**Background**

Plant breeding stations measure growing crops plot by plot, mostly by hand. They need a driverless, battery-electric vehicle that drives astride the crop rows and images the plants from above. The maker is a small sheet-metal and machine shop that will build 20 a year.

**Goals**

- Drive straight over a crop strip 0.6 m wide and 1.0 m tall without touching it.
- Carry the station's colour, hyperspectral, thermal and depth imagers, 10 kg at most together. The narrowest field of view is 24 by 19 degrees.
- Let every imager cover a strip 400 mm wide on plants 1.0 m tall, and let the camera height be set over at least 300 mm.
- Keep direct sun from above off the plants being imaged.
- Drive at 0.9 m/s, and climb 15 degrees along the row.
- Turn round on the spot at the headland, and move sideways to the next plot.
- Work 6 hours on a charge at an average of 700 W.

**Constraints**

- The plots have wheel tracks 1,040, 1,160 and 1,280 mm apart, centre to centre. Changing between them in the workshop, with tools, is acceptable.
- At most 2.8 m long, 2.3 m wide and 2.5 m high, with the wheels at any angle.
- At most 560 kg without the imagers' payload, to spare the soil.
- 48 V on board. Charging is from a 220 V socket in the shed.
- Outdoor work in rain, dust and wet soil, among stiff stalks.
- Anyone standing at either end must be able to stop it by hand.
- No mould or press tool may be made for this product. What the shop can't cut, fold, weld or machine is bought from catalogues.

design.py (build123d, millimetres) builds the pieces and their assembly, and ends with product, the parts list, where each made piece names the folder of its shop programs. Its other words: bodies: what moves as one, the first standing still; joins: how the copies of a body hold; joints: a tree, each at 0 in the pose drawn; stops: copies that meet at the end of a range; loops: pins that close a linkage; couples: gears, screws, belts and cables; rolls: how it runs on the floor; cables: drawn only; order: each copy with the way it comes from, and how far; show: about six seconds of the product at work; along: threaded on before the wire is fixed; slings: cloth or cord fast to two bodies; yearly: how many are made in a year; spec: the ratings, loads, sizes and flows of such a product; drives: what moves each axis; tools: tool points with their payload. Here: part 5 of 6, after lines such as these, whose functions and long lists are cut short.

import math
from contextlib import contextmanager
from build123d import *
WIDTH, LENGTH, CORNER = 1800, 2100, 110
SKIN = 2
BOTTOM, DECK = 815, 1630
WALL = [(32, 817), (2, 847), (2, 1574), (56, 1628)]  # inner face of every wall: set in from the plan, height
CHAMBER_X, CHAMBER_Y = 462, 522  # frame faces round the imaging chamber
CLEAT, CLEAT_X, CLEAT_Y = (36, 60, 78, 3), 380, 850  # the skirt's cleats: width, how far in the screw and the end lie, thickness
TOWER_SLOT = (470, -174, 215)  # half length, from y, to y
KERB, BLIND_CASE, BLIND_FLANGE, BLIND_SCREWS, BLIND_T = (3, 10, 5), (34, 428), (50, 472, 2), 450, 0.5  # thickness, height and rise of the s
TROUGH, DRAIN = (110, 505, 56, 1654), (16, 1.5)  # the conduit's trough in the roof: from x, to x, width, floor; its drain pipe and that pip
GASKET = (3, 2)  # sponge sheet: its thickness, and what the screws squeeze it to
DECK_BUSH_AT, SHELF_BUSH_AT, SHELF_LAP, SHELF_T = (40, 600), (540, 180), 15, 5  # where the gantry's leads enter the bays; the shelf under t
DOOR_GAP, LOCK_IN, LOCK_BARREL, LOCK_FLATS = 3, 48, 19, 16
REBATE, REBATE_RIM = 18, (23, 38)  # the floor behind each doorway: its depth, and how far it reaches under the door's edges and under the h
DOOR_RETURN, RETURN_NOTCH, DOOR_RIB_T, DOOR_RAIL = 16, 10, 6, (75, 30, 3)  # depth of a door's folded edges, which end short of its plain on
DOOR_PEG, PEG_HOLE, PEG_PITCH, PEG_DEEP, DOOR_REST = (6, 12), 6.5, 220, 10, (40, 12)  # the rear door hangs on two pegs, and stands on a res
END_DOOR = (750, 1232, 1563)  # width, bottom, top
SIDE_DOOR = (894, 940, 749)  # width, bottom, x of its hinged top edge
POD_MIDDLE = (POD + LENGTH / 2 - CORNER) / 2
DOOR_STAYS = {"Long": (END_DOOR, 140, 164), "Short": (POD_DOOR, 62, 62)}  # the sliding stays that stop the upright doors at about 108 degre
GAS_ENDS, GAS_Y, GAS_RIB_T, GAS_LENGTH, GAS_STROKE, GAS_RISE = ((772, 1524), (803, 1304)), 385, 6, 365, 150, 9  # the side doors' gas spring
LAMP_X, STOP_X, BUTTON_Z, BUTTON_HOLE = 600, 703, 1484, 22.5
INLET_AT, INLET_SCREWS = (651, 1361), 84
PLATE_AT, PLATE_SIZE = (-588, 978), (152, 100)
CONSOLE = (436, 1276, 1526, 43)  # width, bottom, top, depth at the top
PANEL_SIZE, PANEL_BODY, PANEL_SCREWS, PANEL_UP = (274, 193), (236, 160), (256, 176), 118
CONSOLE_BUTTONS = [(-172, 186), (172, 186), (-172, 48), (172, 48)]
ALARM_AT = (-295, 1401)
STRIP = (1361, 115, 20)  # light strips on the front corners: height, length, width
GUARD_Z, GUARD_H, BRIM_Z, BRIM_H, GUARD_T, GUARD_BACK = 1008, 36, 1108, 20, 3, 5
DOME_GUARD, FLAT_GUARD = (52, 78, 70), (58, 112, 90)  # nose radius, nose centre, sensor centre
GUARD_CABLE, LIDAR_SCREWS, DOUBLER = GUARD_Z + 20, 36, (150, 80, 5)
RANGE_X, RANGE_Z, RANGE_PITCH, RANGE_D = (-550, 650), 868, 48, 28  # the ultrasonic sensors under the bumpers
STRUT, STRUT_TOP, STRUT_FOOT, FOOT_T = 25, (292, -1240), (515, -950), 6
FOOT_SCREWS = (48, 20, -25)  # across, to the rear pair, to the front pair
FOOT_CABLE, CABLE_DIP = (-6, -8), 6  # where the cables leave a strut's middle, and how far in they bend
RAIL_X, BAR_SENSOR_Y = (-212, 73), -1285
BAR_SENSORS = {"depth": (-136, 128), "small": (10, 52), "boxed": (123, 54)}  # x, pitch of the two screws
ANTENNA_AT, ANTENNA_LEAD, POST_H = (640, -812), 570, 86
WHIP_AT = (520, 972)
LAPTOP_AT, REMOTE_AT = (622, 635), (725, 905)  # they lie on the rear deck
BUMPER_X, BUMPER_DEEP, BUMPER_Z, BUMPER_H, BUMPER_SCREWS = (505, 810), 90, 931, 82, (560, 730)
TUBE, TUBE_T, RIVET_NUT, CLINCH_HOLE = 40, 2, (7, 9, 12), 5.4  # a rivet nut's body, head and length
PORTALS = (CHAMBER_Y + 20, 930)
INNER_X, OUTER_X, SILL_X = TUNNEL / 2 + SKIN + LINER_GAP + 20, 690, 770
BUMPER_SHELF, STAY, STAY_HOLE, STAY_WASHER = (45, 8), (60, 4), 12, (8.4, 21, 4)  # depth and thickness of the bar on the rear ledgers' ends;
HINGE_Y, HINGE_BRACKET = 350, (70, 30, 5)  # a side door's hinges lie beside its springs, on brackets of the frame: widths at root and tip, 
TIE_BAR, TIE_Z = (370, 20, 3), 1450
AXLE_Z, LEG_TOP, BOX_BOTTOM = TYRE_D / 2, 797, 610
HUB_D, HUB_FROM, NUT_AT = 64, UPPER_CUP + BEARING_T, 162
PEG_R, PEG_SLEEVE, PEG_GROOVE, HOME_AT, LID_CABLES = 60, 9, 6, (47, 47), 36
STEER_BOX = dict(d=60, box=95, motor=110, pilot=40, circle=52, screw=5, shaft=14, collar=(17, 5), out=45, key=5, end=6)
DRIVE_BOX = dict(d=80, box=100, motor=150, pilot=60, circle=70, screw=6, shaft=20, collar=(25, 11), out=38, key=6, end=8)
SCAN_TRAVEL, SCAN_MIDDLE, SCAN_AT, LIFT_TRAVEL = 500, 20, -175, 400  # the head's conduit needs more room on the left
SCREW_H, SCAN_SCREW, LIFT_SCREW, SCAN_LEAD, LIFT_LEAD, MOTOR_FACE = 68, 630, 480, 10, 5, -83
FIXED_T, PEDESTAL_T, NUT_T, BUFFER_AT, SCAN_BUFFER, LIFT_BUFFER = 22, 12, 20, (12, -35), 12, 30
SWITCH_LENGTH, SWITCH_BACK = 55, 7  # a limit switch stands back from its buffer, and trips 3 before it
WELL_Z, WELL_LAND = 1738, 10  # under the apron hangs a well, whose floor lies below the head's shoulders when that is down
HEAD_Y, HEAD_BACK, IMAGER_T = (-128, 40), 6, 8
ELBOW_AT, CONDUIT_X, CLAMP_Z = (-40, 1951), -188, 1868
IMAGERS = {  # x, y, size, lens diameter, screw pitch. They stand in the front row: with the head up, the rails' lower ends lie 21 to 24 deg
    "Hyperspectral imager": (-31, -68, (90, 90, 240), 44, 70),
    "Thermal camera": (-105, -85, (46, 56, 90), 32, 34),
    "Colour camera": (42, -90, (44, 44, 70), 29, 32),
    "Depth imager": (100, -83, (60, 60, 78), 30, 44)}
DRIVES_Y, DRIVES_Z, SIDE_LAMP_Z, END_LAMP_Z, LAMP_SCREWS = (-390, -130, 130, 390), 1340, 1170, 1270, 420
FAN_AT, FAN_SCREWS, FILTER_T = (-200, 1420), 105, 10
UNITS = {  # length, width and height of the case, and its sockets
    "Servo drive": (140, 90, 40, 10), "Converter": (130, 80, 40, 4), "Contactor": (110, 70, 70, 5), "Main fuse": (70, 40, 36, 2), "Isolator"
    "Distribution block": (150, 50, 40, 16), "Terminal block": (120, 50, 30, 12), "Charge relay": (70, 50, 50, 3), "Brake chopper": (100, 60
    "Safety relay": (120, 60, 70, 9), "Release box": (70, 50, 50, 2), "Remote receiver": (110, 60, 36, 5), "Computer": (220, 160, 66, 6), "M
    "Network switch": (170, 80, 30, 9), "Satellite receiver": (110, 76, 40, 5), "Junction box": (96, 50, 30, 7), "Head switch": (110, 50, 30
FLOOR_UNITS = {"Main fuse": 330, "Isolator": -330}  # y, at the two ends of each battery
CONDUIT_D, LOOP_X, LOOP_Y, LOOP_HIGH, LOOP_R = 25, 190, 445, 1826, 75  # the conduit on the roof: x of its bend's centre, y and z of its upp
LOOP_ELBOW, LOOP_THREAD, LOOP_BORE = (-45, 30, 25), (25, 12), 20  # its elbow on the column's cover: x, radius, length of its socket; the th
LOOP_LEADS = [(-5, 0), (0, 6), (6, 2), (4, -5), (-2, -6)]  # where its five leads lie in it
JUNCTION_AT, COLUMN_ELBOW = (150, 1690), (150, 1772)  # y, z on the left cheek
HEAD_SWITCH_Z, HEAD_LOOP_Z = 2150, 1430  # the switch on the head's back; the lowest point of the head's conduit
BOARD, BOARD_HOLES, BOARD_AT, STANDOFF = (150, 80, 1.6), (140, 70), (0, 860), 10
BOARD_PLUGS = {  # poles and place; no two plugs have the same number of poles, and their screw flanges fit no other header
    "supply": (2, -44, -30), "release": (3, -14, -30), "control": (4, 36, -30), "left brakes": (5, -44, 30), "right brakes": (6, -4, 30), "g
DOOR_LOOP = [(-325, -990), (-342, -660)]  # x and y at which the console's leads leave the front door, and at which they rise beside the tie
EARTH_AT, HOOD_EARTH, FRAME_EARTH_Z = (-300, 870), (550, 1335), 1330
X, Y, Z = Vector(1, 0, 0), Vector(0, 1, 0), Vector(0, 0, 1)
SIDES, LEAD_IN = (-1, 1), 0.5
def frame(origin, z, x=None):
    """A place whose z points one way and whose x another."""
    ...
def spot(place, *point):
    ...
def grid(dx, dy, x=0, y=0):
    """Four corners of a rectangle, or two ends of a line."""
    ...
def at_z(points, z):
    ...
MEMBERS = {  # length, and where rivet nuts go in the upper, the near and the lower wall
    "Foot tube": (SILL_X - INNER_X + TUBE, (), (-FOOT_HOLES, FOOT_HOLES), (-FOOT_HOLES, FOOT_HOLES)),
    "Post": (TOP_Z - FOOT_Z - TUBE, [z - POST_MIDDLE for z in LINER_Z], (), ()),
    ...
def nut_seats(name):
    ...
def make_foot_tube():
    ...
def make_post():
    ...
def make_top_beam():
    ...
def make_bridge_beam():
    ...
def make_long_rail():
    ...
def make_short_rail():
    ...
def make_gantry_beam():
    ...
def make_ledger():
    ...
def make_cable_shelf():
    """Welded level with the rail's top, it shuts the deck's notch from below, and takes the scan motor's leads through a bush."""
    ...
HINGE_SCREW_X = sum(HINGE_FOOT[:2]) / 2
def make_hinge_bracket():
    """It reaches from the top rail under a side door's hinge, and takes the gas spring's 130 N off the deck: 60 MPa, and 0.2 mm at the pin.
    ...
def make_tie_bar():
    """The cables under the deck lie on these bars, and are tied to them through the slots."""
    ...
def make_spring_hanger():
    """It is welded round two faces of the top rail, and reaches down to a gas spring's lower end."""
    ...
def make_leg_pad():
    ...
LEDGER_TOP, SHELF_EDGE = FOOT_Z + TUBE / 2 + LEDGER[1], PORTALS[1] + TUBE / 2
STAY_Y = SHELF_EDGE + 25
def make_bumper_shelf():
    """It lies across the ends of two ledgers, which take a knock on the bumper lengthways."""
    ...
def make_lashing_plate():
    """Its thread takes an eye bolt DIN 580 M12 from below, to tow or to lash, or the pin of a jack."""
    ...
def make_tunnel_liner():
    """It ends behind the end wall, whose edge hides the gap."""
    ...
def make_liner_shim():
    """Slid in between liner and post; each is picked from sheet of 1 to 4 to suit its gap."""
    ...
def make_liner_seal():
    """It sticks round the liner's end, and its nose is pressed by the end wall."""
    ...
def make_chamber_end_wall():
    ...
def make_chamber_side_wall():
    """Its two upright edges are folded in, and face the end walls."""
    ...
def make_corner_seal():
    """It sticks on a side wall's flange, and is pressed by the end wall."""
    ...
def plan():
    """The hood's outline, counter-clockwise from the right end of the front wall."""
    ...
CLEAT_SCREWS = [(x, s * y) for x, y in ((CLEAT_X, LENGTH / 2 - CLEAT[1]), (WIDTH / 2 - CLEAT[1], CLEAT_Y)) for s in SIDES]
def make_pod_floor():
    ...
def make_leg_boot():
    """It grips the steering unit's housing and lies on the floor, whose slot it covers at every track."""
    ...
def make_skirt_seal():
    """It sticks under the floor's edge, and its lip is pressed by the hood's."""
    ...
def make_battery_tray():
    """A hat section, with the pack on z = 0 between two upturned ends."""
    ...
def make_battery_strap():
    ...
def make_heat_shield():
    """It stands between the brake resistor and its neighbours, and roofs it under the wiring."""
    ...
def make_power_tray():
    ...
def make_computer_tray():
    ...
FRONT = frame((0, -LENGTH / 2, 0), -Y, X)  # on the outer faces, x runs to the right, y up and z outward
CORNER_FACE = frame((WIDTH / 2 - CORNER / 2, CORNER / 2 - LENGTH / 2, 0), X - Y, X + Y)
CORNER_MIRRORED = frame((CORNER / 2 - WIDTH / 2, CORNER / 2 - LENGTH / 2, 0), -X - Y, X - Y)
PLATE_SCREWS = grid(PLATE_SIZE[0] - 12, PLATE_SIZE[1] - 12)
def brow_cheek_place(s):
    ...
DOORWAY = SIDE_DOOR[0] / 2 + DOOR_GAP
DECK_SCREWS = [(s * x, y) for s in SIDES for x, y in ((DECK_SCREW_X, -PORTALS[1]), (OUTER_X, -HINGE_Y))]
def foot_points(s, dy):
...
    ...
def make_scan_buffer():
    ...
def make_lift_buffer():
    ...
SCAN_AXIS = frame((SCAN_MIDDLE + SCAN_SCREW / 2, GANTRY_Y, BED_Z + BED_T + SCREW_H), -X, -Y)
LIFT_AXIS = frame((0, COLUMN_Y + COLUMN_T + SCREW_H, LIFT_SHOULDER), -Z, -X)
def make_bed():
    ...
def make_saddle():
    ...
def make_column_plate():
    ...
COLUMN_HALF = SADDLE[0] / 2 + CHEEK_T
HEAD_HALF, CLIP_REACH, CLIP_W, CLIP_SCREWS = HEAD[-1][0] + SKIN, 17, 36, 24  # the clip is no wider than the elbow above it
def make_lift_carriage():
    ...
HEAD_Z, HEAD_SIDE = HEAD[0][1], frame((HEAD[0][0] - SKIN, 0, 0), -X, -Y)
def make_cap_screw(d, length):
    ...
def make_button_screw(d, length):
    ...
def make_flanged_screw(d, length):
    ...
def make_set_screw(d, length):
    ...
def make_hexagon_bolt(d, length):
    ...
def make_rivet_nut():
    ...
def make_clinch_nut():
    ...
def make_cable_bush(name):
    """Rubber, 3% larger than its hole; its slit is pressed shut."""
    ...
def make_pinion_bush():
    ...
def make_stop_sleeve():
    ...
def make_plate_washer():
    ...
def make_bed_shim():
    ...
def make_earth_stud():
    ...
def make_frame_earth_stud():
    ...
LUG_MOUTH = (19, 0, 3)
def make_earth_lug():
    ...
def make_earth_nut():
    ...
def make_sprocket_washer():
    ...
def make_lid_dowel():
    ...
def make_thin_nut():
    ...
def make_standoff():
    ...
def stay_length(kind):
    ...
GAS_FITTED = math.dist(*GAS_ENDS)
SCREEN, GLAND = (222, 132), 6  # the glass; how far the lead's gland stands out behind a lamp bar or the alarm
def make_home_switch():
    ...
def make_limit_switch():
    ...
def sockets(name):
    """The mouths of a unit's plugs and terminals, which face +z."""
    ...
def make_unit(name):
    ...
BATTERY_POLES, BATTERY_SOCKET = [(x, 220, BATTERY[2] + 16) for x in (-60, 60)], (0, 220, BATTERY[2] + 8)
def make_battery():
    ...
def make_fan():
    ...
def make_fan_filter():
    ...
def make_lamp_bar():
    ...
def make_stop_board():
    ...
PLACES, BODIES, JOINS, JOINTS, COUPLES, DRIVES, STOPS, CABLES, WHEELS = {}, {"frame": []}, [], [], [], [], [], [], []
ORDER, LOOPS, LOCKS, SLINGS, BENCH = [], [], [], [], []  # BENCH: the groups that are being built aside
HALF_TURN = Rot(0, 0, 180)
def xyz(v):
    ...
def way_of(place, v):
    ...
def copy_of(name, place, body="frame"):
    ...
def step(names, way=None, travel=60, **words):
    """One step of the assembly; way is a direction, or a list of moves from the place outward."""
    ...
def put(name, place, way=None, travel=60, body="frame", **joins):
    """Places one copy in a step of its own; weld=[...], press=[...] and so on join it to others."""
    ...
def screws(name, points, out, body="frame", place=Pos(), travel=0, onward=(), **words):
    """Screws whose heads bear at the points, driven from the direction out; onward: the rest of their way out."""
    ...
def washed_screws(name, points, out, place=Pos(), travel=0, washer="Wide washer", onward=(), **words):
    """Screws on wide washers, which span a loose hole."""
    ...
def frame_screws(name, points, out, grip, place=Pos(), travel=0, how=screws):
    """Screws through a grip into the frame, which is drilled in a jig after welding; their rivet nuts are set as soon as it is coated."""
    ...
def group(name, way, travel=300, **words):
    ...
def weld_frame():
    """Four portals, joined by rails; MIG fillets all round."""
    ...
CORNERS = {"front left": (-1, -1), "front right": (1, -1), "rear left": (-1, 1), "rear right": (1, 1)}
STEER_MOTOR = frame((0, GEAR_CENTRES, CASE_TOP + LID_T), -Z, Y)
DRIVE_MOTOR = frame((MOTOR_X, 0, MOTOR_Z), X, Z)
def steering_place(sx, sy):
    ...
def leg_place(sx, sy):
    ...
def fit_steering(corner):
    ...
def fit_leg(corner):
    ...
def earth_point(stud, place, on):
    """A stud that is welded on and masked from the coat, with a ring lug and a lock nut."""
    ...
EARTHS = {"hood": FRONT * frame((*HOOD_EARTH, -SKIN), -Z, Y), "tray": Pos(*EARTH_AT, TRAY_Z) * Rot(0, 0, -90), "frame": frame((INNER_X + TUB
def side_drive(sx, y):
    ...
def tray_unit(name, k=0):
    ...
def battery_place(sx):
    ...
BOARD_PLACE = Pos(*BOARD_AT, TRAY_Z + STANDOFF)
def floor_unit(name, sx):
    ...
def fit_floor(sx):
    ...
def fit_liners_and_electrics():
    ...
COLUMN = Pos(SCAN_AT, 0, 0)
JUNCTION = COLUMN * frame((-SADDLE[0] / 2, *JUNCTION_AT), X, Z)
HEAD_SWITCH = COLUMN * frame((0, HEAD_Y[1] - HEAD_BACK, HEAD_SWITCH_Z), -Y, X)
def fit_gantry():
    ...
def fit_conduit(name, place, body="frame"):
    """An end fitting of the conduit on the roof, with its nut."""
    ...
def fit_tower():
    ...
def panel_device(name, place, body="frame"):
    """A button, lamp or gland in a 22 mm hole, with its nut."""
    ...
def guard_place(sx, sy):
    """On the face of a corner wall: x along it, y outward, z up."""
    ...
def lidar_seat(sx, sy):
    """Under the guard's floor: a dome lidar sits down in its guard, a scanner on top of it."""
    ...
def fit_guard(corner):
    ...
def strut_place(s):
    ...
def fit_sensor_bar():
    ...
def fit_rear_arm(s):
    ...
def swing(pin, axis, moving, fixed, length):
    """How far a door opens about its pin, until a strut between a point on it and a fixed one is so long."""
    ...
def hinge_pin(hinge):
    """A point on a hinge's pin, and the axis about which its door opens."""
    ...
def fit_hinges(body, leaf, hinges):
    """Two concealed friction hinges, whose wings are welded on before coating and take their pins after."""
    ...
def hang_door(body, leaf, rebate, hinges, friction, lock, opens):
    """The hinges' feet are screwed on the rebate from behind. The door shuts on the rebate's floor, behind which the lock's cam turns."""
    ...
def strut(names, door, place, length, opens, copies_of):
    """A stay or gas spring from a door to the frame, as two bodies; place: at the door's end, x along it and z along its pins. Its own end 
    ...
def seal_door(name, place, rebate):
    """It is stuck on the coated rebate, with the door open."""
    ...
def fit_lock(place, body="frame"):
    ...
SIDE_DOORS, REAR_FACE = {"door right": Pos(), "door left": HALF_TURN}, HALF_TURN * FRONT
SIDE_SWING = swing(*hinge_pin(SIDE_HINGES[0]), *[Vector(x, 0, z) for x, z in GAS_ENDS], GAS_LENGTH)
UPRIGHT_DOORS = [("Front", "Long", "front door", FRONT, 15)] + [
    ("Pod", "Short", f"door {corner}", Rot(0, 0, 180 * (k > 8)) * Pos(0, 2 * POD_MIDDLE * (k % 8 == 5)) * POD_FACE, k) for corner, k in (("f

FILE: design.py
def weld_rebates(walls, posts, sills, decks):
    """Gives the rebate behind each door."""
    rebates, from_below = {}, lambda face: [way_of(face, -Z * 90), -Z * 780]
    for name, kind, body, face, k in UPRIGHT_DOORS:
        rebates[body] = put(f"{name} rebate", face, from_below(face), weld=[walls[k]])
        put("Stay lug", face * Pos(stay_pins(kind)[1]), from_below(face), weld=[rebates[body]])
    rear = rebates["rear door"] = put("Rear rebate", REAR_FACE, from_below(REAR_FACE), weld=[walls[7]])
    for peg in PEGS:
        put("Door peg", REAR_FACE * frame(Vector(peg) - X * DOOR_PEG[1] / 2, X), way_of(REAR_FACE, X), 20, weld=[rear])
    put("Door rest", REAR_FACE * frame((END_DOOR[0] / 2 - LOCK_IN, END_DOOR[1] - DOOR_GAP, -PEG_DEEP + 1), Y, X), Z, 10, weld=[rear])
    for (body, turn), sill, pair in zip(SIDE_DOORS.items(), sills, posts):
        inward = way_of(turn, -X - Z)
        rebates[body] = put("Side rebate", turn, inward, 30, weld=[sill, *decks])
        for s, post in zip(SIDES, pair):
            put("Side jamb", place := turn * Pos(0, s * (DOORWAY + SKIN / 2)), inward, 30, weld=[rebates[body], post, decks[place.position.Y > 0]])
    return rebates


def hang_upright_door(name, kind, body, face, rebate):
    (door, _, stroke), (near, far), out = DOOR_STAYS[kind], stay_pins(kind), way_of(face, Z)
    hinges = [face * place for place in hinge_places(door)]
    with group(body, out, 60):
        leaf = put(f"{name} door", face, body=body)
        put(f"{name} door rib", face, -out, 20, body, weld=[leaf])
        if name == "Front":
            console = put("Console", face, -out, 20, body, weld=[leaf])
            for s in SIDES:
                put("Console cheek", face * Pos(s * (CONSOLE[0] + SKIN) / 2, 0), -out, 60, body, weld=[leaf, console])
        friction = fit_hinges(body, leaf, hinges)
    opens = swing(*hinge_pin(hinge_places(door)[0]), near, far, stay_length(kind) + stroke)
    hang_door(body, leaf, rebate, hinges, friction, face * Pos(door[0] / 2 - LOCK_IN, sum(door[1:]) / 2), opens)
    place, bodies = face * frame(near, Y, X), [f"{body} stay {part}" for part in ("link", "slide")]
    step(parts := [copy_of(f"{kind} stay {part.split()[-1]}", place, part) for part in bodies], -out, 80)
    for x, owner in ((0, body), (stay_length(kind), "frame")):
        put("Stay pin", place * Pos(x, 0), Z, 20, owner)
    strut(bodies, body, place, stay_length(kind), opens, parts)


def hang_side_door(body, turn, rebate):
    hinges, inward = [turn * place for place in SIDE_HINGES], way_of(turn, -X - Z)
    with group(body, [way_of(turn, (X + Z) * 20), way_of(turn, X * 120)]):
        leaf = put("Side door", turn, body=body)
        ribs = [put("Side door rib", turn * Pos(0, s * (GAS_Y + GAS_RIB_T / 2)), inward, 20, body, weld=[leaf]) for s in SIDES]
        put("Side door rail", turn, way_of(turn, -X), 40, body, weld=[leaf, *ribs])
        friction = fit_hinges(body, leaf, hinges)
    hang_door(body, leaf, rebate, hinges, friction, turn * WAIST_FACE * Pos(0, SIDE_DOOR[1] + LOCK_IN) * Rot(0, 0, -90), SIDE_SWING)


def hang_doors(rebates):
    for name, kind, body, face, _ in UPRIGHT_DOORS:
        hang_upright_door(name, kind, body, face, rebates[body])
        seal_door(("End door seal", "Pod door seal")[name == "Pod"], face, rebates[body])
    for body, turn in SIDE_DOORS.items():
        hang_side_door(body, turn, rebates[body])
        seal_door("Side door seal", turn, rebates[body])
    for lock, body in LOCKS:
        fit_lock(lock, body)
        put("Lock cam", lock, way_of(lock, -Z), 110, f"{body} lock")


def fit_rear_door(rebate):
    """The arms leave it no room to swing, so it lifts out: unlocked, eased out at the lock, pushed off its pegs, drawn out and lowered between the arms."""
    face, half = REAR_FACE, END_DOOR[0] / 2
    lock = face * Pos(half - LOCK_IN, sum(END_DOOR[1:]) / 2)
    way_out = [way_of(face, v) for v in (X * (DOOR_PEG[1] / 2 + 0.5), Z * (DOOR_RETURN + 0.5), -Y * 420)]
    with group("rear door", way_out, turn={"at": xyz(spot(face, *PEGS[0])), "axis": xyz(way_of(face, -Y)), "angle": 0.36}):
        leaf = put("Rear door", face)
        put("Rear door rib", lock * Pos(-20, 0), -Y, 20, weld=[leaf])
        fit_lock(lock)
    seal_door("End door seal", face, rebate)
    put("Lock cam", lock, -Y, 110)


def opened(door, out):
    return {name: xyz(out * 300 + Z * 750) for body in BODIES if body == door or body.startswith((f"{door} lock", f"{door} stay")) for name in BODIES[body]}


def fit_gas_springs():
    """Two lift each side door, and hold it open against their own stops with half to spare; they snap off their studs before the hood is lifted."""
    for door, turn in SIDE_DOORS.items():
        aside, parts = opened(door, way_of(turn, X)), []
        for s in SIDES:
            top, foot = (Vector(x, s * (GAS_Y + GAS_RIB_T / 2) + GAS_RIB_T / 2, z) for x, z in GAS_ENDS)
            place = turn * frame(top, Y, foot - top)
            tube, ram = (f"{door} {('front', 'rear')[place.position.Y > 0]} spring {part}" for part in ("tube", "rod"))
            parts += [copy_of("Gas spring stud", place, door), copy_of("Gas spring tube", place, tube), copy_of("Gas spring rod", place, ram), copy_of("Gas spring stud", place * Pos(GAS_FITTED, 0))]
            strut((tube, ram), door, place * Pos(0, 0, GAS_RISE), GAS_FITTED, SIDE_SWING, parts[-3:-1])  # both ends are balls, which swing in one plane
        step(parts, [way_of(turn, Y * 12), way_of(turn, X * 200)], aside=aside)


def fit_cleats(walls):
    """Two on each side of the hood; gives each with the place of its rivet nut."""
    ends = [(turn * FRONT * Pos(s * CLEAT_X, 0), walls[k]) for turn, k in ((Pos(), 15), (HALF_TURN, 7)) for s in SIDES]
    sides = [(Rot(0, 0, 180 * (k > 8)) * frame((WIDTH / 2, (-CLEAT_Y, CLEAT_Y)[k % 8 == 5], 0), X, Y), walls[k]) for k in (1, 5, 9, 13)]
    return [(put("Skirt cleat", face, way_of(face, -Z), 20, weld=[wall]), face * frame((0, WALL[0][1], -CLEAT[1]), -Y)) for face, wall in ends + sides]


def fit_hood():
    with group("hood", Z, 1500):
        decks = [put("Front deck", Pos())]
        decks.append(put("Rear deck", HALF_TURN, Y, 20, weld=decks))
        roof = []
        for k, (name, turn) in enumerate((("Roof end", Pos()), ("Roof side", Pos()), ("Roof back", HALF_TURN), ("Roof side", HALF_TURN))):
            roof.append(put(name, turn, Z, 30, weld=(decks if k % 2 else [decks[k // 2]]) + roof[-1:] + roof[:k == 3]))
        top = put("Roof top", Pos(), Z, 30, weld=roof)
        for s, edge in zip(SIDES, TOWER_SLOT[1:]):
            put("Roof kerb", Pos(0, edge - s * KERB[0] / 2, BLIND_Z - KERB[1] / 2), Z, 20, weld=[top])
        with group("trough", Z, 170):
            trough = put("Trough", Pos())
            sides = [put(name, Pos(), Y * s, 20, weld=[trough]) for s, name in zip(SIDES, ("Trough front", "Trough back"))]
        JOINS.extend([sheet, top, "weld"] for sheet in (trough, *sides))
        put("Drain pipe", frame((DRAIN_AT[0], DRAIN_Y[0], DRAIN_AT[1]), Y), Y, 190, weld=[sides[1], roof[2]])
        walls, posts, sills, outline = {}, [], [], plan()
        for k in range(16):  # TIG corner seams, ground flush
            turn, front = Rot(0, 0, 180 * (k // 8)), outline[k][1] + outline[(k + 1) % 16][1] < 0
            name, place = [("corner", turn), ("Pod side", turn), ("Waist return A", turn), ("Waist post A", turn), ("Waist return B", turn), ("Pod side", turn * Pos(0, 2 * POD_MIDDLE)),
                           ("corner", turn * Pos((WIDTH - LENGTH) / 2, (LENGTH - WIDTH) / 2) * Rot(0, 0, 90)), (("Rear wall", "Front wall")[k // 8], turn * HALF_TURN)][k % 8]
            if name == "corner":
                name = ("Rear corner", "Front corner")[front]
            out = (Vector(outline[(k + 1) % 16]) - Vector(outline[k])).cross(Z)
            over = [] if "return" in name else [decks[k // 8 if "post" in name else not front]]
            walls[k] = put(name, place, out, 20, weld=over + ([walls[k - 1]] if k else []) + ([walls[0]] if k == 15 else []))
            if "post" in name:
                sills.append(put("Waist sill", place, out, 20, weld=[walls[k]]))
                posts.append([walls[k], put("Waist post B", place, out, 20, weld=[sills[-1], decks[1 - k // 8]])])
                walls[k] = posts[-1][1]
        brow = put("Brow", Pos(), Z - Y, 20, weld=[walls[15], decks[0]])
        for s in SIDES:
            put("Brow cheek", brow_cheek_place(s), Z - Y - X * s, 20, weld=[brow, walls[15]])
        cleats, rebates = fit_cleats(walls), weld_rebates(walls, posts, sills, decks)
        earth_point("Earth stud", EARTHS["hood"], walls[15])
        hang_doors(rebates)
        for cleat, nut in cleats:
            put("Rivet nut", nut, -Z, 20, crimp=[cleat])
        fit_sensor_bar()
        for s in SIDES:
            fit_rear_arm(s)
            for face in (FRONT, HALF_TURN * FRONT):
                panel_device("Stop button", face * Pos(s * STOP_X, BUTTON_Z))
                panel_device("Signal lamp", face * Pos(s * LAMP_X, BUTTON_Z))
            face = (CORNER_MIRRORED, CORNER_FACE)[s > 0] * Pos(0, STRIP[0])
            put("Light strip", face, way_of(face, -Z), 70, glue=[walls[0 if s > 0 else 14]])
            foot = Pos(s * ANTENNA_AT[0], ANTENNA_AT[1], DECK)
            put("Antenna post", foot, Z, 20)
            screws("Cap screw M8x16", [(0, 0, -SKIN)], -Z, place=foot)
            put("Antenna", foot * Pos(0, 0, POST_H) * Rot(0, 0, 90 - 90 * s), Z, 30)
            put("Grommet", Pos(s * ANTENNA_LEAD, ANTENNA_AT[1], DECK), Z, 10)
            put(("Radio aerial", "Wifi aerial")[s > 0], foot := Pos(s * WHIP_AT[0], WHIP_AT[1], DECK), Z, 25)
            put("Thin nut", foot * Pos(0, 0, -SKIN - 6), [-Z * 25, -Y * 70])
        fit_rear_door(rebates["rear door"])
        for x in RANGE_X:
            put("Range sensor", HALF_TURN * FRONT * Pos(-x, RANGE_Z), -Y, 130, glue=[walls[7]])
        for s in SIDES:
            put("Blind gasket", case := Pos(s * BLIND_X, SLOT_Y, ROOF_TOP) * Rot(0, 0, 90 - 90 * s), Z, 20)
            put("Blind case", case, Z, 50)
            nuts = [copy_of("Clinch nut", case * frame((0, y, -SKIN), -Z)) for _, y in grid(0, BLIND_SCREWS)]
            step(nuts, -Z, 10)
            JOINS.extend([nut, top, "press"] for nut in nuts)
            screws("Button screw M4x10", at_z(grid(0, BLIND_SCREWS), GASKET[1] + BLIND_FLANGE[2]), Z, place=case)
        fit_conduit("Loop gland", frame((TROUGH[0], LOOP_Y, LOOP_LOW), X, Y))
        put("Deck bush", Pos(*DECK_BUSH_AT, DECK), Z, 20, press=[decks[1]])
        for corner in CORNERS:
            fit_guard(corner)
        put("Rating plate", face := FRONT * Pos(*PLATE_AT), -Y, 10)
        screws("Button screw M3x6", at_z(PLATE_SCREWS, 1), Z, place=face)
        step([copy_of("Rating plate nut", face * frame((x, y, -SKIN), -Z)) for x, y in PLATE_SCREWS], Y, 60)
        put("Charging inlet", face := FRONT * Pos(*INLET_AT), -Y, 40)
        screws("Button screw M4x8", at_z(grid(INLET_SCREWS, 0), -SKIN), -Z, place=face, travel=60)
        fit_console()
    frame_screws("Button screw M5x16", [(x, s * y, DECK) for x, y in DECK_SCREWS for s in SIDES], Z, SKIN, how=washed_screws)
    frame_screws("Button screw M5x20", [(x, y, DECK + FOOT_T) for s in SIDES for x, y in foot_points(s, FOOT_SCREWS[1])], Z, SKIN + FOOT_T, how=washed_screws)
    washed_screws("Button screw M5x16", [(s * x, y, BOTTOM) for x, y in CLEAT_SCREWS for s in SIDES], -Z)
    for s, door in zip(SIDES, ("door rear left", "door rear right")):  # the stays' feet are reached through these doors
        feet = [(s * x, STAY_Y, LEDGER_TOP + STAY[1]) for x in BUMPER_SCREWS]
        washed_screws("Cap screw M8x16", feet, Z, travel=190, washer="Stay washer", onward=[-Y * 100, X * s * 450], aside=opened(door, X * s))
    for door, turn in SIDE_DOORS.items():  # each hinge is tied to its bracket, through the gutter and bedded on sealant
        out, under = way_of(turn, X), [spot(hinge, HINGE_SCREW_X, 0, -REBATE - SKIN - HINGE_BRACKET[2]) for hinge in SIDE_HINGES]
        washed_screws("Button screw M5x16", under, -Z, turn, 50, onward=[out * 200], aside=opened(door, out))


def fit_console():
    face, door = FRONT * CONSOLE_FACE, "front door"
    step(panel := [copy_of(name, face * Pos(0, PANEL_UP), door) for name in ("Touch panel", "Touch screen")], way_of(face, Z), 60)
    JOINS.append([*panel, "glue"])  # the glass comes bonded into its bezel
    screws("Button screw M4x8", at_z(grid(*PANEL_SCREWS, 0, PANEL_UP), -SKIN), -Z, door, face)
    for name, point in zip(("Selector", "Green button", "Amber button", "Blue button"), CONSOLE_BUTTONS):
        panel_device(name, face * Pos(*point), door)
    put("Voice alarm", face := FRONT * Pos(*ALARM_AT), -Y, 20, door)
    screws("Button screw M4x8", at_z(grid(60, 0), -SKIN), -Z, door, face, 60)


weld_frame()
earth_point("Frame earth stud", EARTHS["frame"], f"Post-{len(PLACES['Post']) - 1}")
FRAME_STEPS = len(ORDER)

NUT_SEATS = [(f"{name}-{k}", (place * seat).position) for name in MEMBERS for k, place in enumerate(PLACES[name], 1) for seat in nut_seats(name)]
for corner in CORNERS:
    fit_steering(corner)
for side in SIDES:
    fit_floor(side)
fit_liners_and_electrics()
for corner in CORNERS:
    fit_leg(corner)
fit_gantry()
fit_hood()
fit_gas_springs()
fit_tower()
put("Laptop", Pos(*LAPTOP_AT, DECK) * Rot(0, 0, 90), Z, 30, rests=["Rear deck-1"])
put("Remote control", Pos(*REMOTE_AT, DECK), Z, 30, rests=["Rear deck-1"])


# ================================================================ wiring
# Charging: the 220 V charger (58.4 V, 20 A) stays on the wall, so nothing on board is above 60 V. Inlet > charge relay > fuse block (25 A) > packs, with the selector on or off.
#   The inlet's pins are dead until the charger's 12 V on its pilot pins pulls the relay in. A plug in the inlet opens both stop loops, so the vehicle can't drive off on its lead.
# 48 V: two packs (60 Ah, 100 A each), each through its fuse (125 A) and isolator > two contactors in series > distribution block > ten servo drives (20 A, 60 A peak), each on a fused 6 mm2 pair.
#   Behind the contactors, the chopper puts the resistor (1.5 ohm, 2.4 kW) across the bus from 60 V, when full packs or open contactors refuse what braking gives. The packs report their charge over CAN.
# 24 V, 20 A: fuse block (25 A) > converter, which the selector switches on and off > rear terminal block > safety relay, stop board, release box, rear fan, the head and the front terminal block;
#   front terminal block > computers, motion controller, network switch, satellite and remote receivers, touch panel, front fan, marker strips.
# Drives: the four along each side wall run that side's two steering motors (ends) and two wheel motors (middle); the two on the power tray run lift and scan.
#   Each has its motor cable and its encoder cable; steering, lift and scan have their home or limit switches. One CAN chain links them to the motion controller.
# Stop: two NC loops run from the safety relay through the brake resistor's thermal switch, all four buttons, the remote receiver's stop contacts and the inlet's switch, and back; it pulses them, to find a short between them.
#   Its force-guided contacts drop both contactors, the two-channel safe-torque-off chain through all ten drives, and the 24 V of the brakes.
#   Chopper and resistor lie behind the contactors: if the chopper fails closed (1.75 kW), the thermal switch opens them within 35 s.
#   The relay comes in again only when the blue button is pressed and let go, and the mirror contacts of both contactors show that they have opened.
# Brakes: wheels, lift and scan have spring-applied ones. Their 24 V (2.5 A) comes only from the safety relay, through the stop board, where the controller can set them too.
#   Each pair passes through its drive's terminals into the motor cable, and takes nothing from the drive: a rolling motor can't hold its brake off.
#   To tow a dead vehicle, the release box's own small battery lifts the four wheel brakes, for as long as the button on its lead is held.
# Sensors: lidars on the switch, which also feeds them 24 V; the bar's three cameras (USB) on the computers; antennas on the receiver; the range sensors on the controller.
#   The four imagers hang on the switch in the head, which gives them 24 V and a common clock, and sends their data down one Ethernet lead, through the junction box, to the second computer.
#   The controller switches the four lamp bars and the signal lamps, and halts scan and lift while the lidars see anyone within 1 m. It parks the head at least 40 mm below the top, where a lip closes on it. The green and amber buttons and the alarm go to the touch panel.
# Deck, liners, floors, boots and door seals shut the bays. The fans blow filtered air into them, and it leaves through the floors' slots. Studs bond hood, power tray and frame together.
RED, DARK, DATA, EARTH = "red rubber", "black rubber", "blue rubber", "green rubber"
BEND, LANES_X, LANES_Y, LANES_Z = 3.2, range(556, 631, 14), range(690, 851, 22), range(1470, 1571, 14)  # bends in diameters; the lanes under the deck
TAKEN = {}


def on(body, *points):
    return [(body, Vector(p)) for p in points]


def cable(d, corners, finish=DARK):
    """A cable along straight runs with round bends; a corner is a point on the frame, or a body and a point. Round the corners of a "loop" it hangs free."""
    corners = [c if isinstance(c, tuple) and isinstance(c[0], str) else ("frame", Vector(c)) for c in corners]
    corners = [b for a, b in zip([None] + corners, corners) if not a or (a[1] - b[1]).length > 1]
    ways = [(b[1] - a[1]).normalized() for a, b in zip(corners, corners[1:])]
    through = [[corners[0][0], xyz(corners[0][1]), xyz(ways[0])]]
    for (body, p), a, b in zip(corners[1:], ways, ways[1:]):
        back = BEND * d * math.tan(math.radians(a.get_angle(b)) / 2)
        if body != "loop":
            through += [[body, xyz(p - a * back), xyz(a)], [body, xyz(p + b * back), xyz(b)]] if back > 0.3 else [[body, xyz(p), xyz(a)]]
    through.append([corners[-1][0], xyz(corners[-1][1]), xyz(ways[-1])])
    CABLES.append({"d": d, "finish": finish, "through": [a for a, b in zip(through, through[1:]) if math.dist(a[1], b[1]) > 0.5] + through[-1:]})


def connect(d, first, last, finish=DARK):
    """A cable between two leads. A lead runs from its terminal to where it joins the lanes; there, a height of None is the lane's."""
    k = len(CABLES)
    x, y, z = LANES_X[k % len(LANES_X)], LANES_Y[k * 3 % len(LANES_Y)], LANES_Z[k // len(LANES_X) % len(LANES_Z)]
    first, last = ([Vector(*c[:2], z) if isinstance(c, tuple) and c[-1] is None else c for c in (lead(x) if callable(lead) else lead)] for lead in (first, last))
    a, b = (Vector(lead[-1]) for lead in (first, last))
    zone = lambda p: round(math.copysign(abs(p.Y) > PORTALS[0], p.Y))
    side = math.copysign(1, next((p.X for p in (a, b) if not zone(p)), a.X + b.X))
    turns = [Vector(side * x, zone(p) * y, z) for p in (a, b) if zone(a) != zone(b) and zone(p) and not 500 < side * p.X < 660]
    cable(d, first + turns + last[::-1], finish)


def rising(*corners):
    """A lead that goes straight up or down from its last corner."""
    return [*corners, (*tuple(Vector(corners[-1]))[:2], None)]


def plug(name, k=0, socket=None):
    """The lead from a socket of a unit on a tray; the next free one, if none is named."""
    taken = TAKEN.setdefault((name, k), [])
    taken.append(socket if socket is not None else next(n for n in range(UNITS[name][3]) if n not in taken))
    return rising(spot(tray_unit(name, k), *sockets(name)[taken[-1]]))


def from_wall(*points):
    """A lead from a side wall of the chamber, out to its lane."""
    return lambda x: rising(*points, Vector(math.copysign(x, points[-1].X), points[-1].Y, points[-1].Z))


def drive_plug(drive, job):
    """drive: its number on the power tray, or its side and place on a side wall."""
    socket = ("supply", "motor", "bus in", "bus out", "encoder", "switch", "far switch", "stop in", "stop out", "brake").index(job)
    return plug("Servo drive", drive, socket) if isinstance(drive, int) else from_wall(spot(side_drive(*drive), *sockets("Servo drive")[socket]))


def inlet_plug(x, z=0):
    return rising(spot(FRONT, INLET_AT[0] + x, INLET_AT[1] + z, -30), (INLET_AT[0] + x, -860 + 2 * z, INLET_AT[1] + z))


def board_plug(name):
    return rising(spot(BOARD_PLACE, *BOARD_PLUGS[name][1:], BOARD[2]))


SIDE_DRIVES = {s: [(s, y) for y in DRIVES_Y] for s in SIDES}
LIFT_DRIVE, SCAN_DRIVE, REAR, AHEAD = 0, 1, 0, 1
DRIVE_CHAIN = SIDE_DRIVES[-1] + [LIFT_DRIVE, SCAN_DRIVE] + SIDE_DRIVES[1][::-1]


def wire_supply():
    for s in SIDES:
        plus, minus = (spot(battery_place(s), *pole) for pole in BATTERY_POLES)
        fuse, isolator = ([spot(floor_unit(name, s), *p) for p in sockets(name)] for name in FLOOR_UNITS)
        for a, b in ((plus, fuse[0]), (fuse[1], isolator[0])):
            cable(11, [a, (a.X, a.Y, plus.Z + 50), (b.X, b.Y, plus.Z + 50), b], RED)
        connect(11, rising(isolator[1]), plug("Contactor"), RED)
        connect(11, rising(minus), plug("Distribution block"))
        connect(4, rising(spot(battery_place(s), *BATTERY_SOCKET)), plug("Motion controller"), DATA)
    connect(11, plug("Contactor"), plug("Contactor", 1), RED)
    connect(11, plug("Contactor", 1), plug("Distribution block"), RED)
    connect(11, plug("Contactor"), plug("Fuse block"), RED)
    connect(6, inlet_plug(-15), plug("Charge relay"), RED)
    connect(4, inlet_plug(0, 6), plug("Charge relay"))
    for unit, minus in (("Charge relay", inlet_plug(15)), ("Converter", plug("Converter"))):
        connect(6, plug(unit), plug("Fuse block"), RED)
        connect(6, minus, plug("Distribution block"))
    for other in ("Distribution block", "Brake resistor"):
        connect(10, plug("Brake chopper"), plug(other))
    lug = lambda name: rising(*[spot(EARTHS[name] * Pos(0, 0, 1), *(Vector(LUG_MOUTH) + X * k)) for k in (-6, 25)])
    hood, post = lug("hood") + [(HOOD_EARTH[0], -860, None)], lug("frame") + [(INNER_X + TUBE, 860, None)]
    for first, last in ((hood, lug("tray")), (lug("tray"), post)):
        connect(4, first, last, EARTH)
    connect(8, plug("Converter"), plug("Terminal block", REAR))
    connect(8, plug("Terminal block", REAR), plug("Terminal block", AHEAD))
    for unit, k in (("Computer", 0), ("Computer", 1), ("Motion controller", 0), ("Satellite receiver", 0)):
        connect(5, plug("Terminal block", AHEAD), plug(unit, k))
        connect(5, plug(unit, k), plug("Network switch"), DATA)
    connect(5, plug("Terminal block", AHEAD), plug("Network switch"))
    for before, drive in zip([None] + DRIVE_CHAIN, DRIVE_CHAIN):
        connect(10, plug("Distribution block"), drive_plug(drive, "supply"))
        connect(5, plug("Motion controller") if before is None else drive_plug(before, "bus out"), drive_plug(drive, "bus in"), DATA)
    for s, block in ((1, REAR), (-1, AHEAD)):
        for (x, y, z), feed in (((FAN_AT[0] + 30, CHAMBER_Y + 25, FAN_AT[1] - 54), plug("Terminal block", block)), ((0, CHAMBER_Y - SKIN + GLAND, END_LAMP_Z), plug("Motion controller"))):
            connect(5, rising(Vector(s * x, s * y, z), (s * x, s * (CHAMBER_Y + 50), z)), feed)
        gland, behind = Vector(s * (CHAMBER_X - SKIN + GLAND), 0, SIDE_LAMP_Z), s * (CHAMBER_X + 26)
        connect(5, from_wall(gland, Vector(behind, 0, SIDE_LAMP_Z), Vector(behind, 0, DRIVES_Z)), plug("Motion controller"))


def wire_leg(corner):
    sx, sy = CORNERS[corner]
    steering, leg, body = steering_place(sx, sy), leg_place(sx, sy), f"leg {corner}"
    steer, traction = SIDE_DRIVES[sx][::-sy][:2]
    for job, d, mouth in zip(("motor", "encoder"), (8, 6), servo_plugs(STEER_BOX["d"], -STEER_BOX["box"], STEER_BOX["motor"])):
        connect(d, rising(*[spot(steering * STEER_MOTOR, *(Vector(mouth) + v)) for v in (Vector(), Z * 30, Z * 30 + X * 56)]), drive_plug(steer, job))
    connect(4, rising(spot(steering, *HOME_AT, NUT_AT + 10 + SWITCH_LENGTH)), drive_plug(steer, "switch"))
    for job, d, beside, mouth in zip(("motor", "encoder"), (11, 6), (4, -6), servo_plugs(DRIVE_BOX["d"], -DRIVE_BOX["box"], DRIVE_BOX["motor"])):
        x, y, z = spot(DRIVE_MOTOR, *mouth)
        inside = on(body, *[spot(leg, *p) for p in ((x, y, z), (x + 25, y, z), (0, beside, z))])  # up the hollow spindle, where it twists
        connect(d, inside + rising(spot(leg, 0, beside, LEG_TOP + 400)), drive_plug(traction, job))


def loop_run(dy=0, dz=0):
    """From the elbow on the column's cover, round the bend, to the gland in the trough's end."""
    y, high, low, r = LOOP_Y + dy, LOOP_HIGH + dz, LOOP_LOW - dz, LOOP_R + dz
    start, down = SCAN_AT + sum(LOOP_ELBOW[:2]) + 5, Vector(0, 0, -1).rotate(Axis.Y, 20)
    bend = Vector(LOOP_X, y, LOOP_HIGH - LOOP_R) + down.cross(Y) * r
    return (on("column", (start, y, high), (start + 150, y, high)) + on("loop", (bend.X + (high - bend.Z) * down.X / down.Z, y, high)) + [bend]
            + on("loop", (bend.X + (low - bend.Z) * down.X / down.Z, y, low)) + [Vector(LOOP_X - 20, y, low), Vector(TROUGH[0] + 11, y, low)])


def roof_loop(k, *corners):
    """From a point in the column, up or down to its cover's elbow and through the conduit; then under the roof to the bush over the rear cabinet."""
    (dy, dz), (x, y, _), (bush_x, bush_y) = LOOP_LEADS[k], corners[-1], DECK_BUSH_AT
    lane, high, low = LOOP_ELBOW[0] - dy, LOOP_HIGH + dz, LOOP_LOW - dz
    column = [*corners, (x, y, high), (lane, 300, high), (lane, LOOP_Y - LOOP_ELBOW[1], high)]
    elbow = on("column", *[spot(COLUMN, *p) for p in column]) + on("loop", (SCAN_AT + lane, LOOP_Y + dy, high))
    return elbow + loop_run(dy, dz) + rising(Vector(bush_x + dy, LOOP_Y + dy, low), Vector(bush_x + dy, bush_y - dz, low))


def head_run(dy=0):
    """From the head's elbow, down through its clip, round a loop that hangs free, and up into the column's elbow."""
    x, (y, z), near = SCAN_AT + CONDUIT_X, COLUMN_ELBOW, SCAN_AT - COLUMN_HALF + CONDUIT_X + HEAD_HALF
    return (on("head", (x, ELBOW_AT[0] - dy, ELBOW_AT[1] - 4), (x, ELBOW_AT[0] - dy, WELL_Z - 10)) + on("loop", (x, ELBOW_AT[0] - dy, HEAD_LOOP_Z - dy), (near, y + dy, HEAD_LOOP_Z - dy))
            + on("column", (near, y + dy, z - 240), (near, y + dy, z - 4)))


def wire_head():
    ports, box = ([spot(place, *p) for p in sockets(name)] for place, name in ((HEAD_SWITCH, "Head switch"), (JUNCTION, "Junction box")))
    cable(CONDUIT_D, head_run(), "black plastic")
    for port, socket, dy, finish in zip(ports, box[5:], (-3.5, 3.5), (DARK, DATA)):  # 24 V and Ethernet, through both elbows and the conduit
        (_, first), *run, (_, last) = head_run(dy)
        riser, turn = SCAN_AT - HEAD_HALF + 28, socket.X + 22
        head = on("head", port, (port.X, first.Y, port.Z), (riser, first.Y, port.Z), (riser, first.Y, ELBOW_AT[1]), (first.X, first.Y, ELBOW_AT[1]))
        cable(5, head + run + on("column", (last.X, last.Y, COLUMN_ELBOW[1]), (turn, last.Y, COLUMN_ELBOW[1]), (turn, socket.Y, socket.Z), socket), finish)
    for (x, y, size, *_), port in zip(sorted(IMAGERS.values()), ports[2:]):
        top = Vector(SCAN_AT + x, y, HEAD_Z + IMAGER_T + size[2])
        cable(4, on("head", top, (top.X, y, port.Z), port - Y * 20, port), DATA)


def wire_gantry():
    (shelf_x, shelf_y), (bush_x, bush_y) = SHELF_BUSH_AT, DECK_BUSH_AT
    for job, d, (dx, dy), mouth in zip(("motor", "encoder"), (8, 6), LOOP_LEADS, servo_plugs(60, -7, SERVO_LENGTH - 7)):
        x, y, z = spot(SCAN_AXIS * Pos(0, 0, MOTOR_FACE), *mouth)
        connect(d, rising(Vector(x, y, z), (x - 28, y, z), (x - 28, shelf_y + dy, z), (shelf_x + dx, shelf_y + dy, z)), drive_plug(SCAN_DRIVE, job))
    end = lambda axis, z: spot(axis, *BUFFER_AT, z)
    back, (dx, dy) = SWITCH_BACK + SWITCH_LENGTH, LOOP_LEADS[3]
    x, y, z = end(SCAN_AXIS, SCAN_BUFFER - back)
    connect(4, rising(Vector(x, y, z), (x + 15, y, z), (x + 15, shelf_y + dy, z), (shelf_x + dx, shelf_y + dy, z)), drive_plug(SCAN_DRIVE, "switch"))
    x, y, z = end(SCAN_AXIS, SCAN_SCREW - SCAN_BUFFER + back)
    connect(4, rising(Vector(x, y, z), (x - 30, y, z), (x - 30, bush_y, DECK + 18), (bush_x + 1, bush_y, DECK + 18)), drive_plug(SCAN_DRIVE, "far switch"))
    cable(CONDUIT_D, loop_run(), "black plastic")
    for k, (job, d, mouth) in enumerate(zip(("motor", "encoder"), (8, 6), servo_plugs(60, -7, SERVO_LENGTH - 7))):
        connect(d, roof_loop(k, tuple(spot(LIFT_AXIS * Pos(0, 0, MOTOR_FACE), *mouth))), drive_plug(LIFT_DRIVE, job))
    box = [spot(JUNCTION, *p) - COLUMN.position for p in sockets("Junction box")]
    for k, (p, d, target) in enumerate(zip(box, (6, 6, 4), (plug("Terminal block", REAR), plug("Computer", 1), drive_plug(LIFT_DRIVE, "switch")))):
        connect(d, roof_loop(k + 2, p, tuple(p + X * (34 - 7 * k))), target)
    for p, z, s in zip(box[4:2:-1], (LIFT_BUFFER - back, LIFT_SCREW - LIFT_BUFFER + back), (1, -1)):
        t, x = end(LIFT_AXIS, z), -52
        cable(4, on("column", *[spot(COLUMN, *q) for q in (t, t + Z * s * 16, (x, t.Y, t.Z + s * 16), (x, p.Y, p.Z), p)]))


def tail(x, sy, beside=0):
    """From the back of a button or lamp, round the post."""
    s, z = math.copysign(1, x), BUTTON_Z + beside
    return [Vector(x, sy * (LENGTH / 2 - 45), z), Vector(x, sy * 982, z), *[Vector(s * 645, sy * 975, z)] * (abs(x) > 645), (s * min(abs(x), 645), sy * 860, None)]


def wire_stop():
    button = lambda sx, sy: [tail(sx * STOP_X, sy, beside) for beside in (-4, 4)]
    loop = [plug("Safety relay"), plug("Brake resistor"), plug("Brake resistor"), *button(-1, 1), *button(-1, -1), plug("Remote receiver"), plug("Remote receiver"), inlet_plug(-5, -6), inlet_plug(5, -6), *button(1, -1), *button(1, 1), plug("Safety relay")]
    for first, last in zip(loop[::2], loop[1::2]):
        connect(5, first, last)
    for other in (plug("Terminal block", REAR), plug("Contactor"), plug("Contactor", 1), board_plug("control"), plug("Motion controller")):
        connect(5, plug("Safety relay"), other)
    for before, drive in zip([None] + DRIVE_CHAIN, DRIVE_CHAIN):
        connect(5, plug("Safety relay") if before is None else drive_plug(before, "stop out"), drive_plug(drive, "stop in"))
    for first, last in ((board_plug("supply"), plug("Terminal block", REAR)), (board_plug("control"), plug("Motion controller")), (board_plug("release"), plug("Release box")),
                        (plug("Release box"), plug("Terminal block", REAR)), (plug("Remote receiver"), plug("Terminal block", AHEAD)), (plug("Remote receiver"), plug("Motion controller"))):
        connect(5, first, last)
    for name, drives in (("left brakes", SIDE_DRIVES[-1][1:3]), ("right brakes", SIDE_DRIVES[1][1:3]), ("gantry brakes", (LIFT_DRIVE, SCAN_DRIVE))):
        for drive in drives:
            connect(4, board_plug(name), drive_plug(drive, "brake"))


def wire_hood():
    def from_corner(sx, sy, z, *start):
        return rising(*start, spot(guard_place(sx, sy), 0, -60, z)) + [(sx * 760, sy * 820, None)]

    buttons = [(-1, 1), (-1, -1), (1, -1), (1, 1)]
    for x in RANGE_X:  # up between the bumper's stays
        back, riser = Vector(x, LENGTH / 2 - SKIN - 22, RANGE_Z), math.copysign(620, x)
        connect(4, rising(back, back - Y * 18, Vector(riser, back.Y - 18, RANGE_Z)) + [(riser, 860, None)], plug("Motion controller"))
    for sx, sy in buttons:
        connect(5, tail(sx * LAMP_X, sy), plug("Motion controller"))
        place, seat = guard_place(sx, sy), spot(lidar_seat(sx, sy), 0, 0, GUARD_T)
        start = [spot(place, 0, DOME_GUARD[2] - 32.5, GUARD_CABLE)] if sx != sy else [seat, Vector(seat.X, seat.Y, GUARD_CABLE)]
        connect(4.5, from_corner(sx, sy, GUARD_CABLE, *start), plug("Network switch", socket=8 - buttons.index((sx, sy))), DATA)
    for s in SIDES:
        connect(4, from_corner(s, -1, STRIP[0], spot(guard_place(s, -1), 0, -SKIN - 10, STRIP[0])), plug("Terminal block", AHEAD))
        z = DECK + POST_H + 9
        connect(4, rising(Vector(s * (ANTENNA_AT[0] - 52), ANTENNA_AT[1], z), (s * ANTENNA_LEAD, ANTENNA_AT[1], z)), plug("Satellite receiver"))
        connect(4, rising(Vector(s * WHIP_AT[0], WHIP_AT[1], DECK - 14)) + [(s * WHIP_AT[0], 860, None)], plug("Computer", 0) if s > 0 else plug("Remote receiver"))
    for key, s, beside, k in (("depth", -1, -3, 0), ("small", -1, 3, 0), ("boxed", 1, 0, 1)):  # through the bar and down a strut
        x, aside, z = BAR_SENSORS[key][0], way_of(strut_place(s), Z * beside), BAR_Z + 40 + 2 * beside
        top, foot = Vector(*STRUT_MOUTHS[s > 0], BAR_Z - CABLE_DIP) + aside, Vector(s * (STRUT_FOOT[0] + FOOT_CABLE[0]), STRUT_FOOT[1] + FOOT_CABLE[1], DECK + FOOT_T + CABLE_DIP) + aside
        lead = rising(Vector(x, BAR_SENSOR_Y, BAR_Z - CAMERA_RAIL[1] * (key != "boxed")), (x, BAR_SENSOR_Y, z), (top.X, top.Y, z), top, foot)
        connect(5, lead + [(foot.X, -860, None)], plug("Computer", k))


def wire_console():
    face, door = FRONT * CONSOLE_FACE, "front door"
    at = lambda *points: on(door, *[spot(face, *p) for p in points])
    for x, y in CONSOLE_BUTTONS[1:3]:
        cable(4, at((x, y, -45), (x, y, -62), (x / 2, y + 10 * (y < PANEL_UP), -62), (x / 2, y + 10 * (y < PANEL_UP), -36)))
    cable(4, on(door, spot(FRONT, *ALARM_AT, -GLAND), spot(FRONT, *ALARM_AT, -80)) + at((-100, PANEL_UP, -62), (-100, PANEL_UP, -36)))
    ends = (((0, 55, -36), plug("Terminal block", AHEAD)), ((20, 55, -36), plug("Computer", 0)), ((*CONSOLE_BUTTONS[3], -45), plug("Safety relay")), ((*CONSOLE_BUTTONS[0], -45), plug("Converter")))
    for k, (start, other) in enumerate(ends):  # the loop that hangs between the door and the tie bar has the slack for the door's whole swing
        deep, (near, far) = -70 - 6 * k, (Vector(x + 6 * k, y, TIE_Z) for x, y in DOOR_LOOP)
        lead = at(start, (*start[:2], deep), (-CONSOLE[0] / 2, 2 * PANEL_UP, deep)) + on(door, near + Z * 40, near) + on("loop", near - Z * 150, far - Z * 150) + rising(far)
        connect(5, lead, other)


wire_supply()
for corner in CORNERS:
    wire_leg(corner)
wire_gantry()
wire_head()
wire_stop()
wire_hood()
wire_console()


def copies(name, piece):
    return [place * piece for place in PLACES[name]]


if __name__ == "__main__":
    assembly = Compound(children=[
        *copies("Top beam", make_top_beam()),  # Top beam
        *copies("Post", make_post()),  # Post
        *copies("Tie bar", make_tie_bar()),  # Tie bar
        *copies("Foot tube", make_foot_tube()),  # Foot tube
        *copies("Bridge beam", make_bridge_beam()),  # Bridge beam
        *copies("Short rail", make_short_rail()),  # Short rail
        *copies("Long rail", make_long_rail()),  # Long rail
        *copies("Gantry beam", make_gantry_beam()),  # Gantry beam
        *copies("Cable shelf", make_cable_shelf()),  # Cable shelf
        *copies("Spring hanger", make_spring_hanger()),  # Spring hanger
        *copies("Hinge bracket", make_hinge_bracket()),  # Hinge bracket
        *copies("Ledger", make_ledger()),  # Ledger
        *copies("Leg pad", make_leg_pad()),  # Leg pad
        *copies("Lashing plate", make_lashing_plate()),  # Lashing plate
        *copies("Bumper shelf", make_bumper_shelf()),  # Bumper shelf
        *copies("Frame earth stud", make_frame_earth_stud()),  # Frame earth stud
        *copies("Earth lug", make_earth_lug()),  # Earth lug
        *copies("Earth nut", make_earth_nut()),  # Earth nut
        *copies("Bearing housing", make_bearing_housing()),  # Bearing housing
        *copies("Leg boot", make_leg_boot()),  # Leg boot
        *copies("Bearing cup", make_bearing_cup()),  # Bearing cup
        *copies("Bearing cone", make_bearing_cone()),  # Bearing cone
        *copies("Shaft seal", make_shaft_seal()),  # Shaft seal
        *copies("Spindle", make_spindle()),  # Spindle
        *copies("Spindle key", make_spindle_key()),  # Spindle key
        *copies("Gear case", make_gear_case()),  # Gear case
        *copies("Pinion bush", make_pinion_bush()),  # Pinion bush
        *copies("Cap screw M10x35", make_cap_screw(10, 35)),  # Cap screw M10x35
        *copies("Steering gear", make_steering_gear()),  # Steering gear
        *copies("Stop sleeve", make_stop_sleeve()),  # Stop sleeve
        *copies("Cap screw M12x25", make_cap_screw(12, 25)),  # Cap screw M12x25
        *copies("Cap screw M8x16", make_cap_screw(8, 16)),  # Cap screw M8x16
        *copies("Tab washer", make_tab_washer()),  # Tab washer
        *copies("Spindle nut", make_spindle_nut()),  # Spindle nut
        *copies("Lid dowel", make_lid_dowel()),  # Lid dowel
        *copies("Gear lid", make_gear_lid()),  # Gear lid
        *copies("Lid bush", make_cable_bush("Lid bush")),  # Lid bush
        *copies("Steering gearmotor", make_steering_gearmotor()),  # Steering gearmotor
        *copies("Steering gearmotor shaft", make_steering_gearmotor_shaft()),  # Steering gearmotor shaft
        *copies("Cap screw M5x16", make_cap_screw(5, 16)),  # Cap screw M5x16
        *copies("Steering pinion", make_steering_pinion()),  # Steering pinion
        *copies("Set screw M5x6", make_set_screw(5, 6)),  # Set screw M5x6
        *copies("Home switch", make_home_switch()),  # Home switch
        *copies("Thin nut", make_thin_nut()),  # Thin nut
        *copies("Cap screw M5x20", make_cap_screw(5, 20)),  # Cap screw M5x20
        *copies("Pod floor", make_pod_floor()),  # Pod floor
        *copies("Skirt seal", make_skirt_seal()),  # Skirt seal
        *copies("Clinch nut", make_clinch_nut()),  # Clinch nut
        *copies("Main fuse", make_unit("Main fuse")),  # Main fuse
        *copies("Cap screw M4x10", make_cap_screw(4, 10)),  # Cap screw M4x10
        *copies("Isolator", make_unit("Isolator")),  # Isolator
        *copies("Rivet nut", make_rivet_nut()),  # Rivet nut
        *copies("Button screw M5x12", make_button_screw(5, 12)),  # Button screw M5x12
        *copies("Tunnel liner", make_tunnel_liner()),  # Tunnel liner
        *copies("Liner seal", make_liner_seal()),  # Liner seal
        *copies("Liner shim", make_liner_shim()),  # Liner shim
        *copies("Chamber end wall", make_chamber_end_wall()),  # Chamber end wall
        *copies("Lamp bar", make_lamp_bar()),  # Lamp bar
        *copies("Button screw M5x10", make_button_screw(5, 10)),  # Button screw M5x10
        *copies("Fan", make_fan()),  # Fan
        *copies("Fan filter", make_fan_filter()),  # Fan filter
        *copies("Button screw M4x20", make_button_screw(4, 20)),  # Button screw M4x20
        *copies("Chamber side wall", make_chamber_side_wall()),  # Chamber side wall
        *copies("Corner seal", make_corner_seal()),  # Corner seal
        *copies("Battery tray", make_battery_tray()),  # Battery tray
        *copies("Battery", make_battery()),  # Battery
        *copies("Battery strap", make_battery_strap()),  # Battery strap
        *copies("Servo drive", make_unit("Servo drive")),  # Servo drive
        *copies("Power tray", make_power_tray()),  # Power tray
        *copies("Earth stud", make_earth_stud()),  # Earth stud
        *copies("Brake resistor", make_unit("Brake resistor")),  # Brake resistor
        *copies("Heat shield", make_heat_shield()),  # Heat shield
        *copies("Brake chopper", make_unit("Brake chopper")),  # Brake chopper
        *copies("Charge relay", make_unit("Charge relay")),  # Charge relay
        *copies("Converter", make_unit("Converter")),  # Converter
        *copies("Terminal block", make_unit("Terminal block")),  # Terminal block
        *copies("Contactor", make_unit("Contactor")),  # Contactor
        *copies("Release box", make_unit("Release box")),  # Release box
        *copies("Fuse block", make_unit("Fuse block")),  # Fuse block
        *copies("Distribution block", make_unit("Distribution block")),  # Distribution block
        *copies("Safety relay", make_unit("Safety relay")),  # Safety relay
        *copies("Standoff", make_standoff()),  # Standoff
        *copies("Button screw M3x6", make_button_screw(3, 6)),  # Button screw M3x6
        *copies("Stop board", make_stop_board()),  # Stop board
        *copies("Computer tray", make_computer_tray()),  # Computer tray
        *copies("Computer", make_unit("Computer")),  # Computer
        *copies("Motion controller", make_unit("Motion controller")),  # Motion controller
        *copies("Network switch", make_unit("Network switch")),  # Network switch
        *copies("Satellite receiver", make_unit("Satellite receiver")),  # Satellite receiver
        *copies("Remote receiver", make_unit("Remote receiver")),  # Remote receiver
        *copies("Leg arm", make_leg_arm()),  # Leg arm
        *copies("Leg top plate", make_leg_top_plate()),  # Leg top plate
        *copies("Jack lug", make_jack_lug()),  # Jack lug
        *copies("Leg gusset", make_leg_gusset()),  # Leg gusset
        *copies("Leg stiffener", make_leg_stiffener()),  # Leg stiffener
        *copies("Leg end rib", make_leg_end_rib()),  # Leg end rib
        *copies("Leg slant rib", make_leg_slant_rib()),  # Leg slant rib
        *copies("End rib pad", make_end_rib_pad()),  # End rib pad
        *copies("Slant rib pad", make_slant_rib_pad()),  # Slant rib pad
        *copies("Hub seal", make_hub_seal()),  # Hub seal
        *copies("Bore plug", make_bore_plug()),  # Bore plug
        *copies("Cap screw M10x20", make_cap_screw(10, 20)),  # Cap screw M10x20
        *copies("Wheel sprocket", make_wheel_sprocket()),  # Wheel sprocket
        *copies("Motor plate", make_motor_plate()),  # Motor plate
        *copies("Drive gearmotor", make_drive_gearmotor()),  # Drive gearmotor
        *copies("Drive gearmotor shaft", make_drive_gearmotor_shaft()),  # Drive gearmotor shaft
        *copies("Cap screw M6x20", make_cap_screw(6, 20)),  # Cap screw M6x20
        *copies("Plate washer", make_plate_washer()),  # Plate washer
        *copies("Cap screw M8x20", make_cap_screw(8, 20)),  # Cap screw M8x20
        *copies("Cap screw M8x30", make_cap_screw(8, 30)),  # Cap screw M8x30
        *copies("Motor sprocket", make_motor_sprocket()),  # Motor sprocket
        *copies("Sprocket washer", make_sprocket_washer()),  # Sprocket washer
        *copies("Chain", make_chain()),  # Chain
        *copies("Stalk guard", make_stalk_guard()),  # Stalk guard
        *copies("Leg box", make_leg_box()),  # Leg box
        *copies("Leg box top", make_leg_box_top()),  # Leg box top
        *copies("Leg box floor", make_leg_box_floor()),  # Leg box floor
        *copies("Chain cover A", make_chain_cover_a()),  # Chain cover A
        *copies("Chain cover B", make_chain_cover_b()),  # Chain cover B
        *copies("Flanged screw M6x10", make_flanged_screw(6, 10)),  # Flanged screw M6x10
        *copies("Rim", make_rim()),  # Rim
        *copies("Tyre", make_tyre()),  # Tyre
        *copies("Hexagon bolt M12x16", make_hexagon_bolt(12, 16)),  # Hexagon bolt M12x16
        *copies("Bed shim", make_bed_shim()),  # Bed shim
        *copies("Bed", make_bed()),  # Bed
        *copies("Cap screw M5x25", make_cap_screw(5, 25)),  # Cap screw M5x25
        *copies("Scan rail", make_scan_rail()),  # Scan rail
        *copies("Scan block", make_scan_block()),  # Scan block
        *copies("Cap screw M4x16", make_cap_screw(4, 16)),  # Cap screw M4x16
        *copies("Saddle", make_saddle()),  # Saddle
        *copies("Scan screw", make_scan_screw()),  # Scan screw
        *copies("Scan nut", make_scan_nut()),  # Scan nut
        *copies("Scan nut bracket", make_scan_nut_bracket()),  # Scan nut bracket
        *copies("Fixed pedestal", make_fixed_pedestal()),  # Fixed pedestal
        *copies("Fixed bearing outer", make_fixed_bearing_outer()),  # Fixed bearing outer
        *copies("Fixed bearing inner", make_fixed_bearing_inner()),  # Fixed bearing inner
        *copies("Bearing cap", make_bearing_cap()),  # Bearing cap
        *copies("Button screw M4x12", make_button_screw(4, 12)),  # Button screw M4x12
        *copies("Floating pedestal", make_floating_pedestal()),  # Floating pedestal
        *copies("Floating bearing outer", make_floating_bearing_outer()),  # Floating bearing outer
        *copies("Floating bearing inner", make_floating_bearing_inner()),  # Floating bearing inner
        *copies("Circlip", make_circlip()),  # Circlip
        *copies("Scan buffer", make_scan_buffer()),  # Scan buffer
        *copies("Limit switch", make_limit_switch()),  # Limit switch
        *copies("Coupling", make_coupling()),  # Coupling
        *copies("Motor pedestal", make_motor_pedestal()),  # Motor pedestal
        *copies("Scan servo", make_scan_servo()),  # Scan servo
        *copies("Scan servo shaft", make_scan_servo_shaft()),  # Scan servo shaft

        *copies("Cap screw M3x12", make_cap_screw(3, 12)),  # Cap screw M3x12
        *copies("Column plate", make_column_plate()),  # Column plate
        *copies("Lift rail", make_lift_rail()),  # Lift rail
        *copies("Lift block", make_lift_block()),  # Lift block
        *copies("Lift screw", make_lift_screw()),  # Lift screw
        *copies("Lift nut", make_lift_nut()),  # Lift nut
        *copies("Lift nut bracket", make_lift_nut_bracket()),  # Lift nut bracket
        *copies("Lift buffer", make_lift_buffer()),  # Lift buffer
        *copies("Cap screw M6x25", make_cap_screw(6, 25)),  # Cap screw M6x25
        *copies("Lift servo", make_lift_servo()),  # Lift servo
        *copies("Lift servo shaft", make_lift_servo_shaft()),  # Lift servo shaft
        *copies("Lift carriage", make_lift_carriage()),  # Lift carriage
        *copies("Cap screw M4x12", make_cap_screw(4, 12)),  # Cap screw M4x12
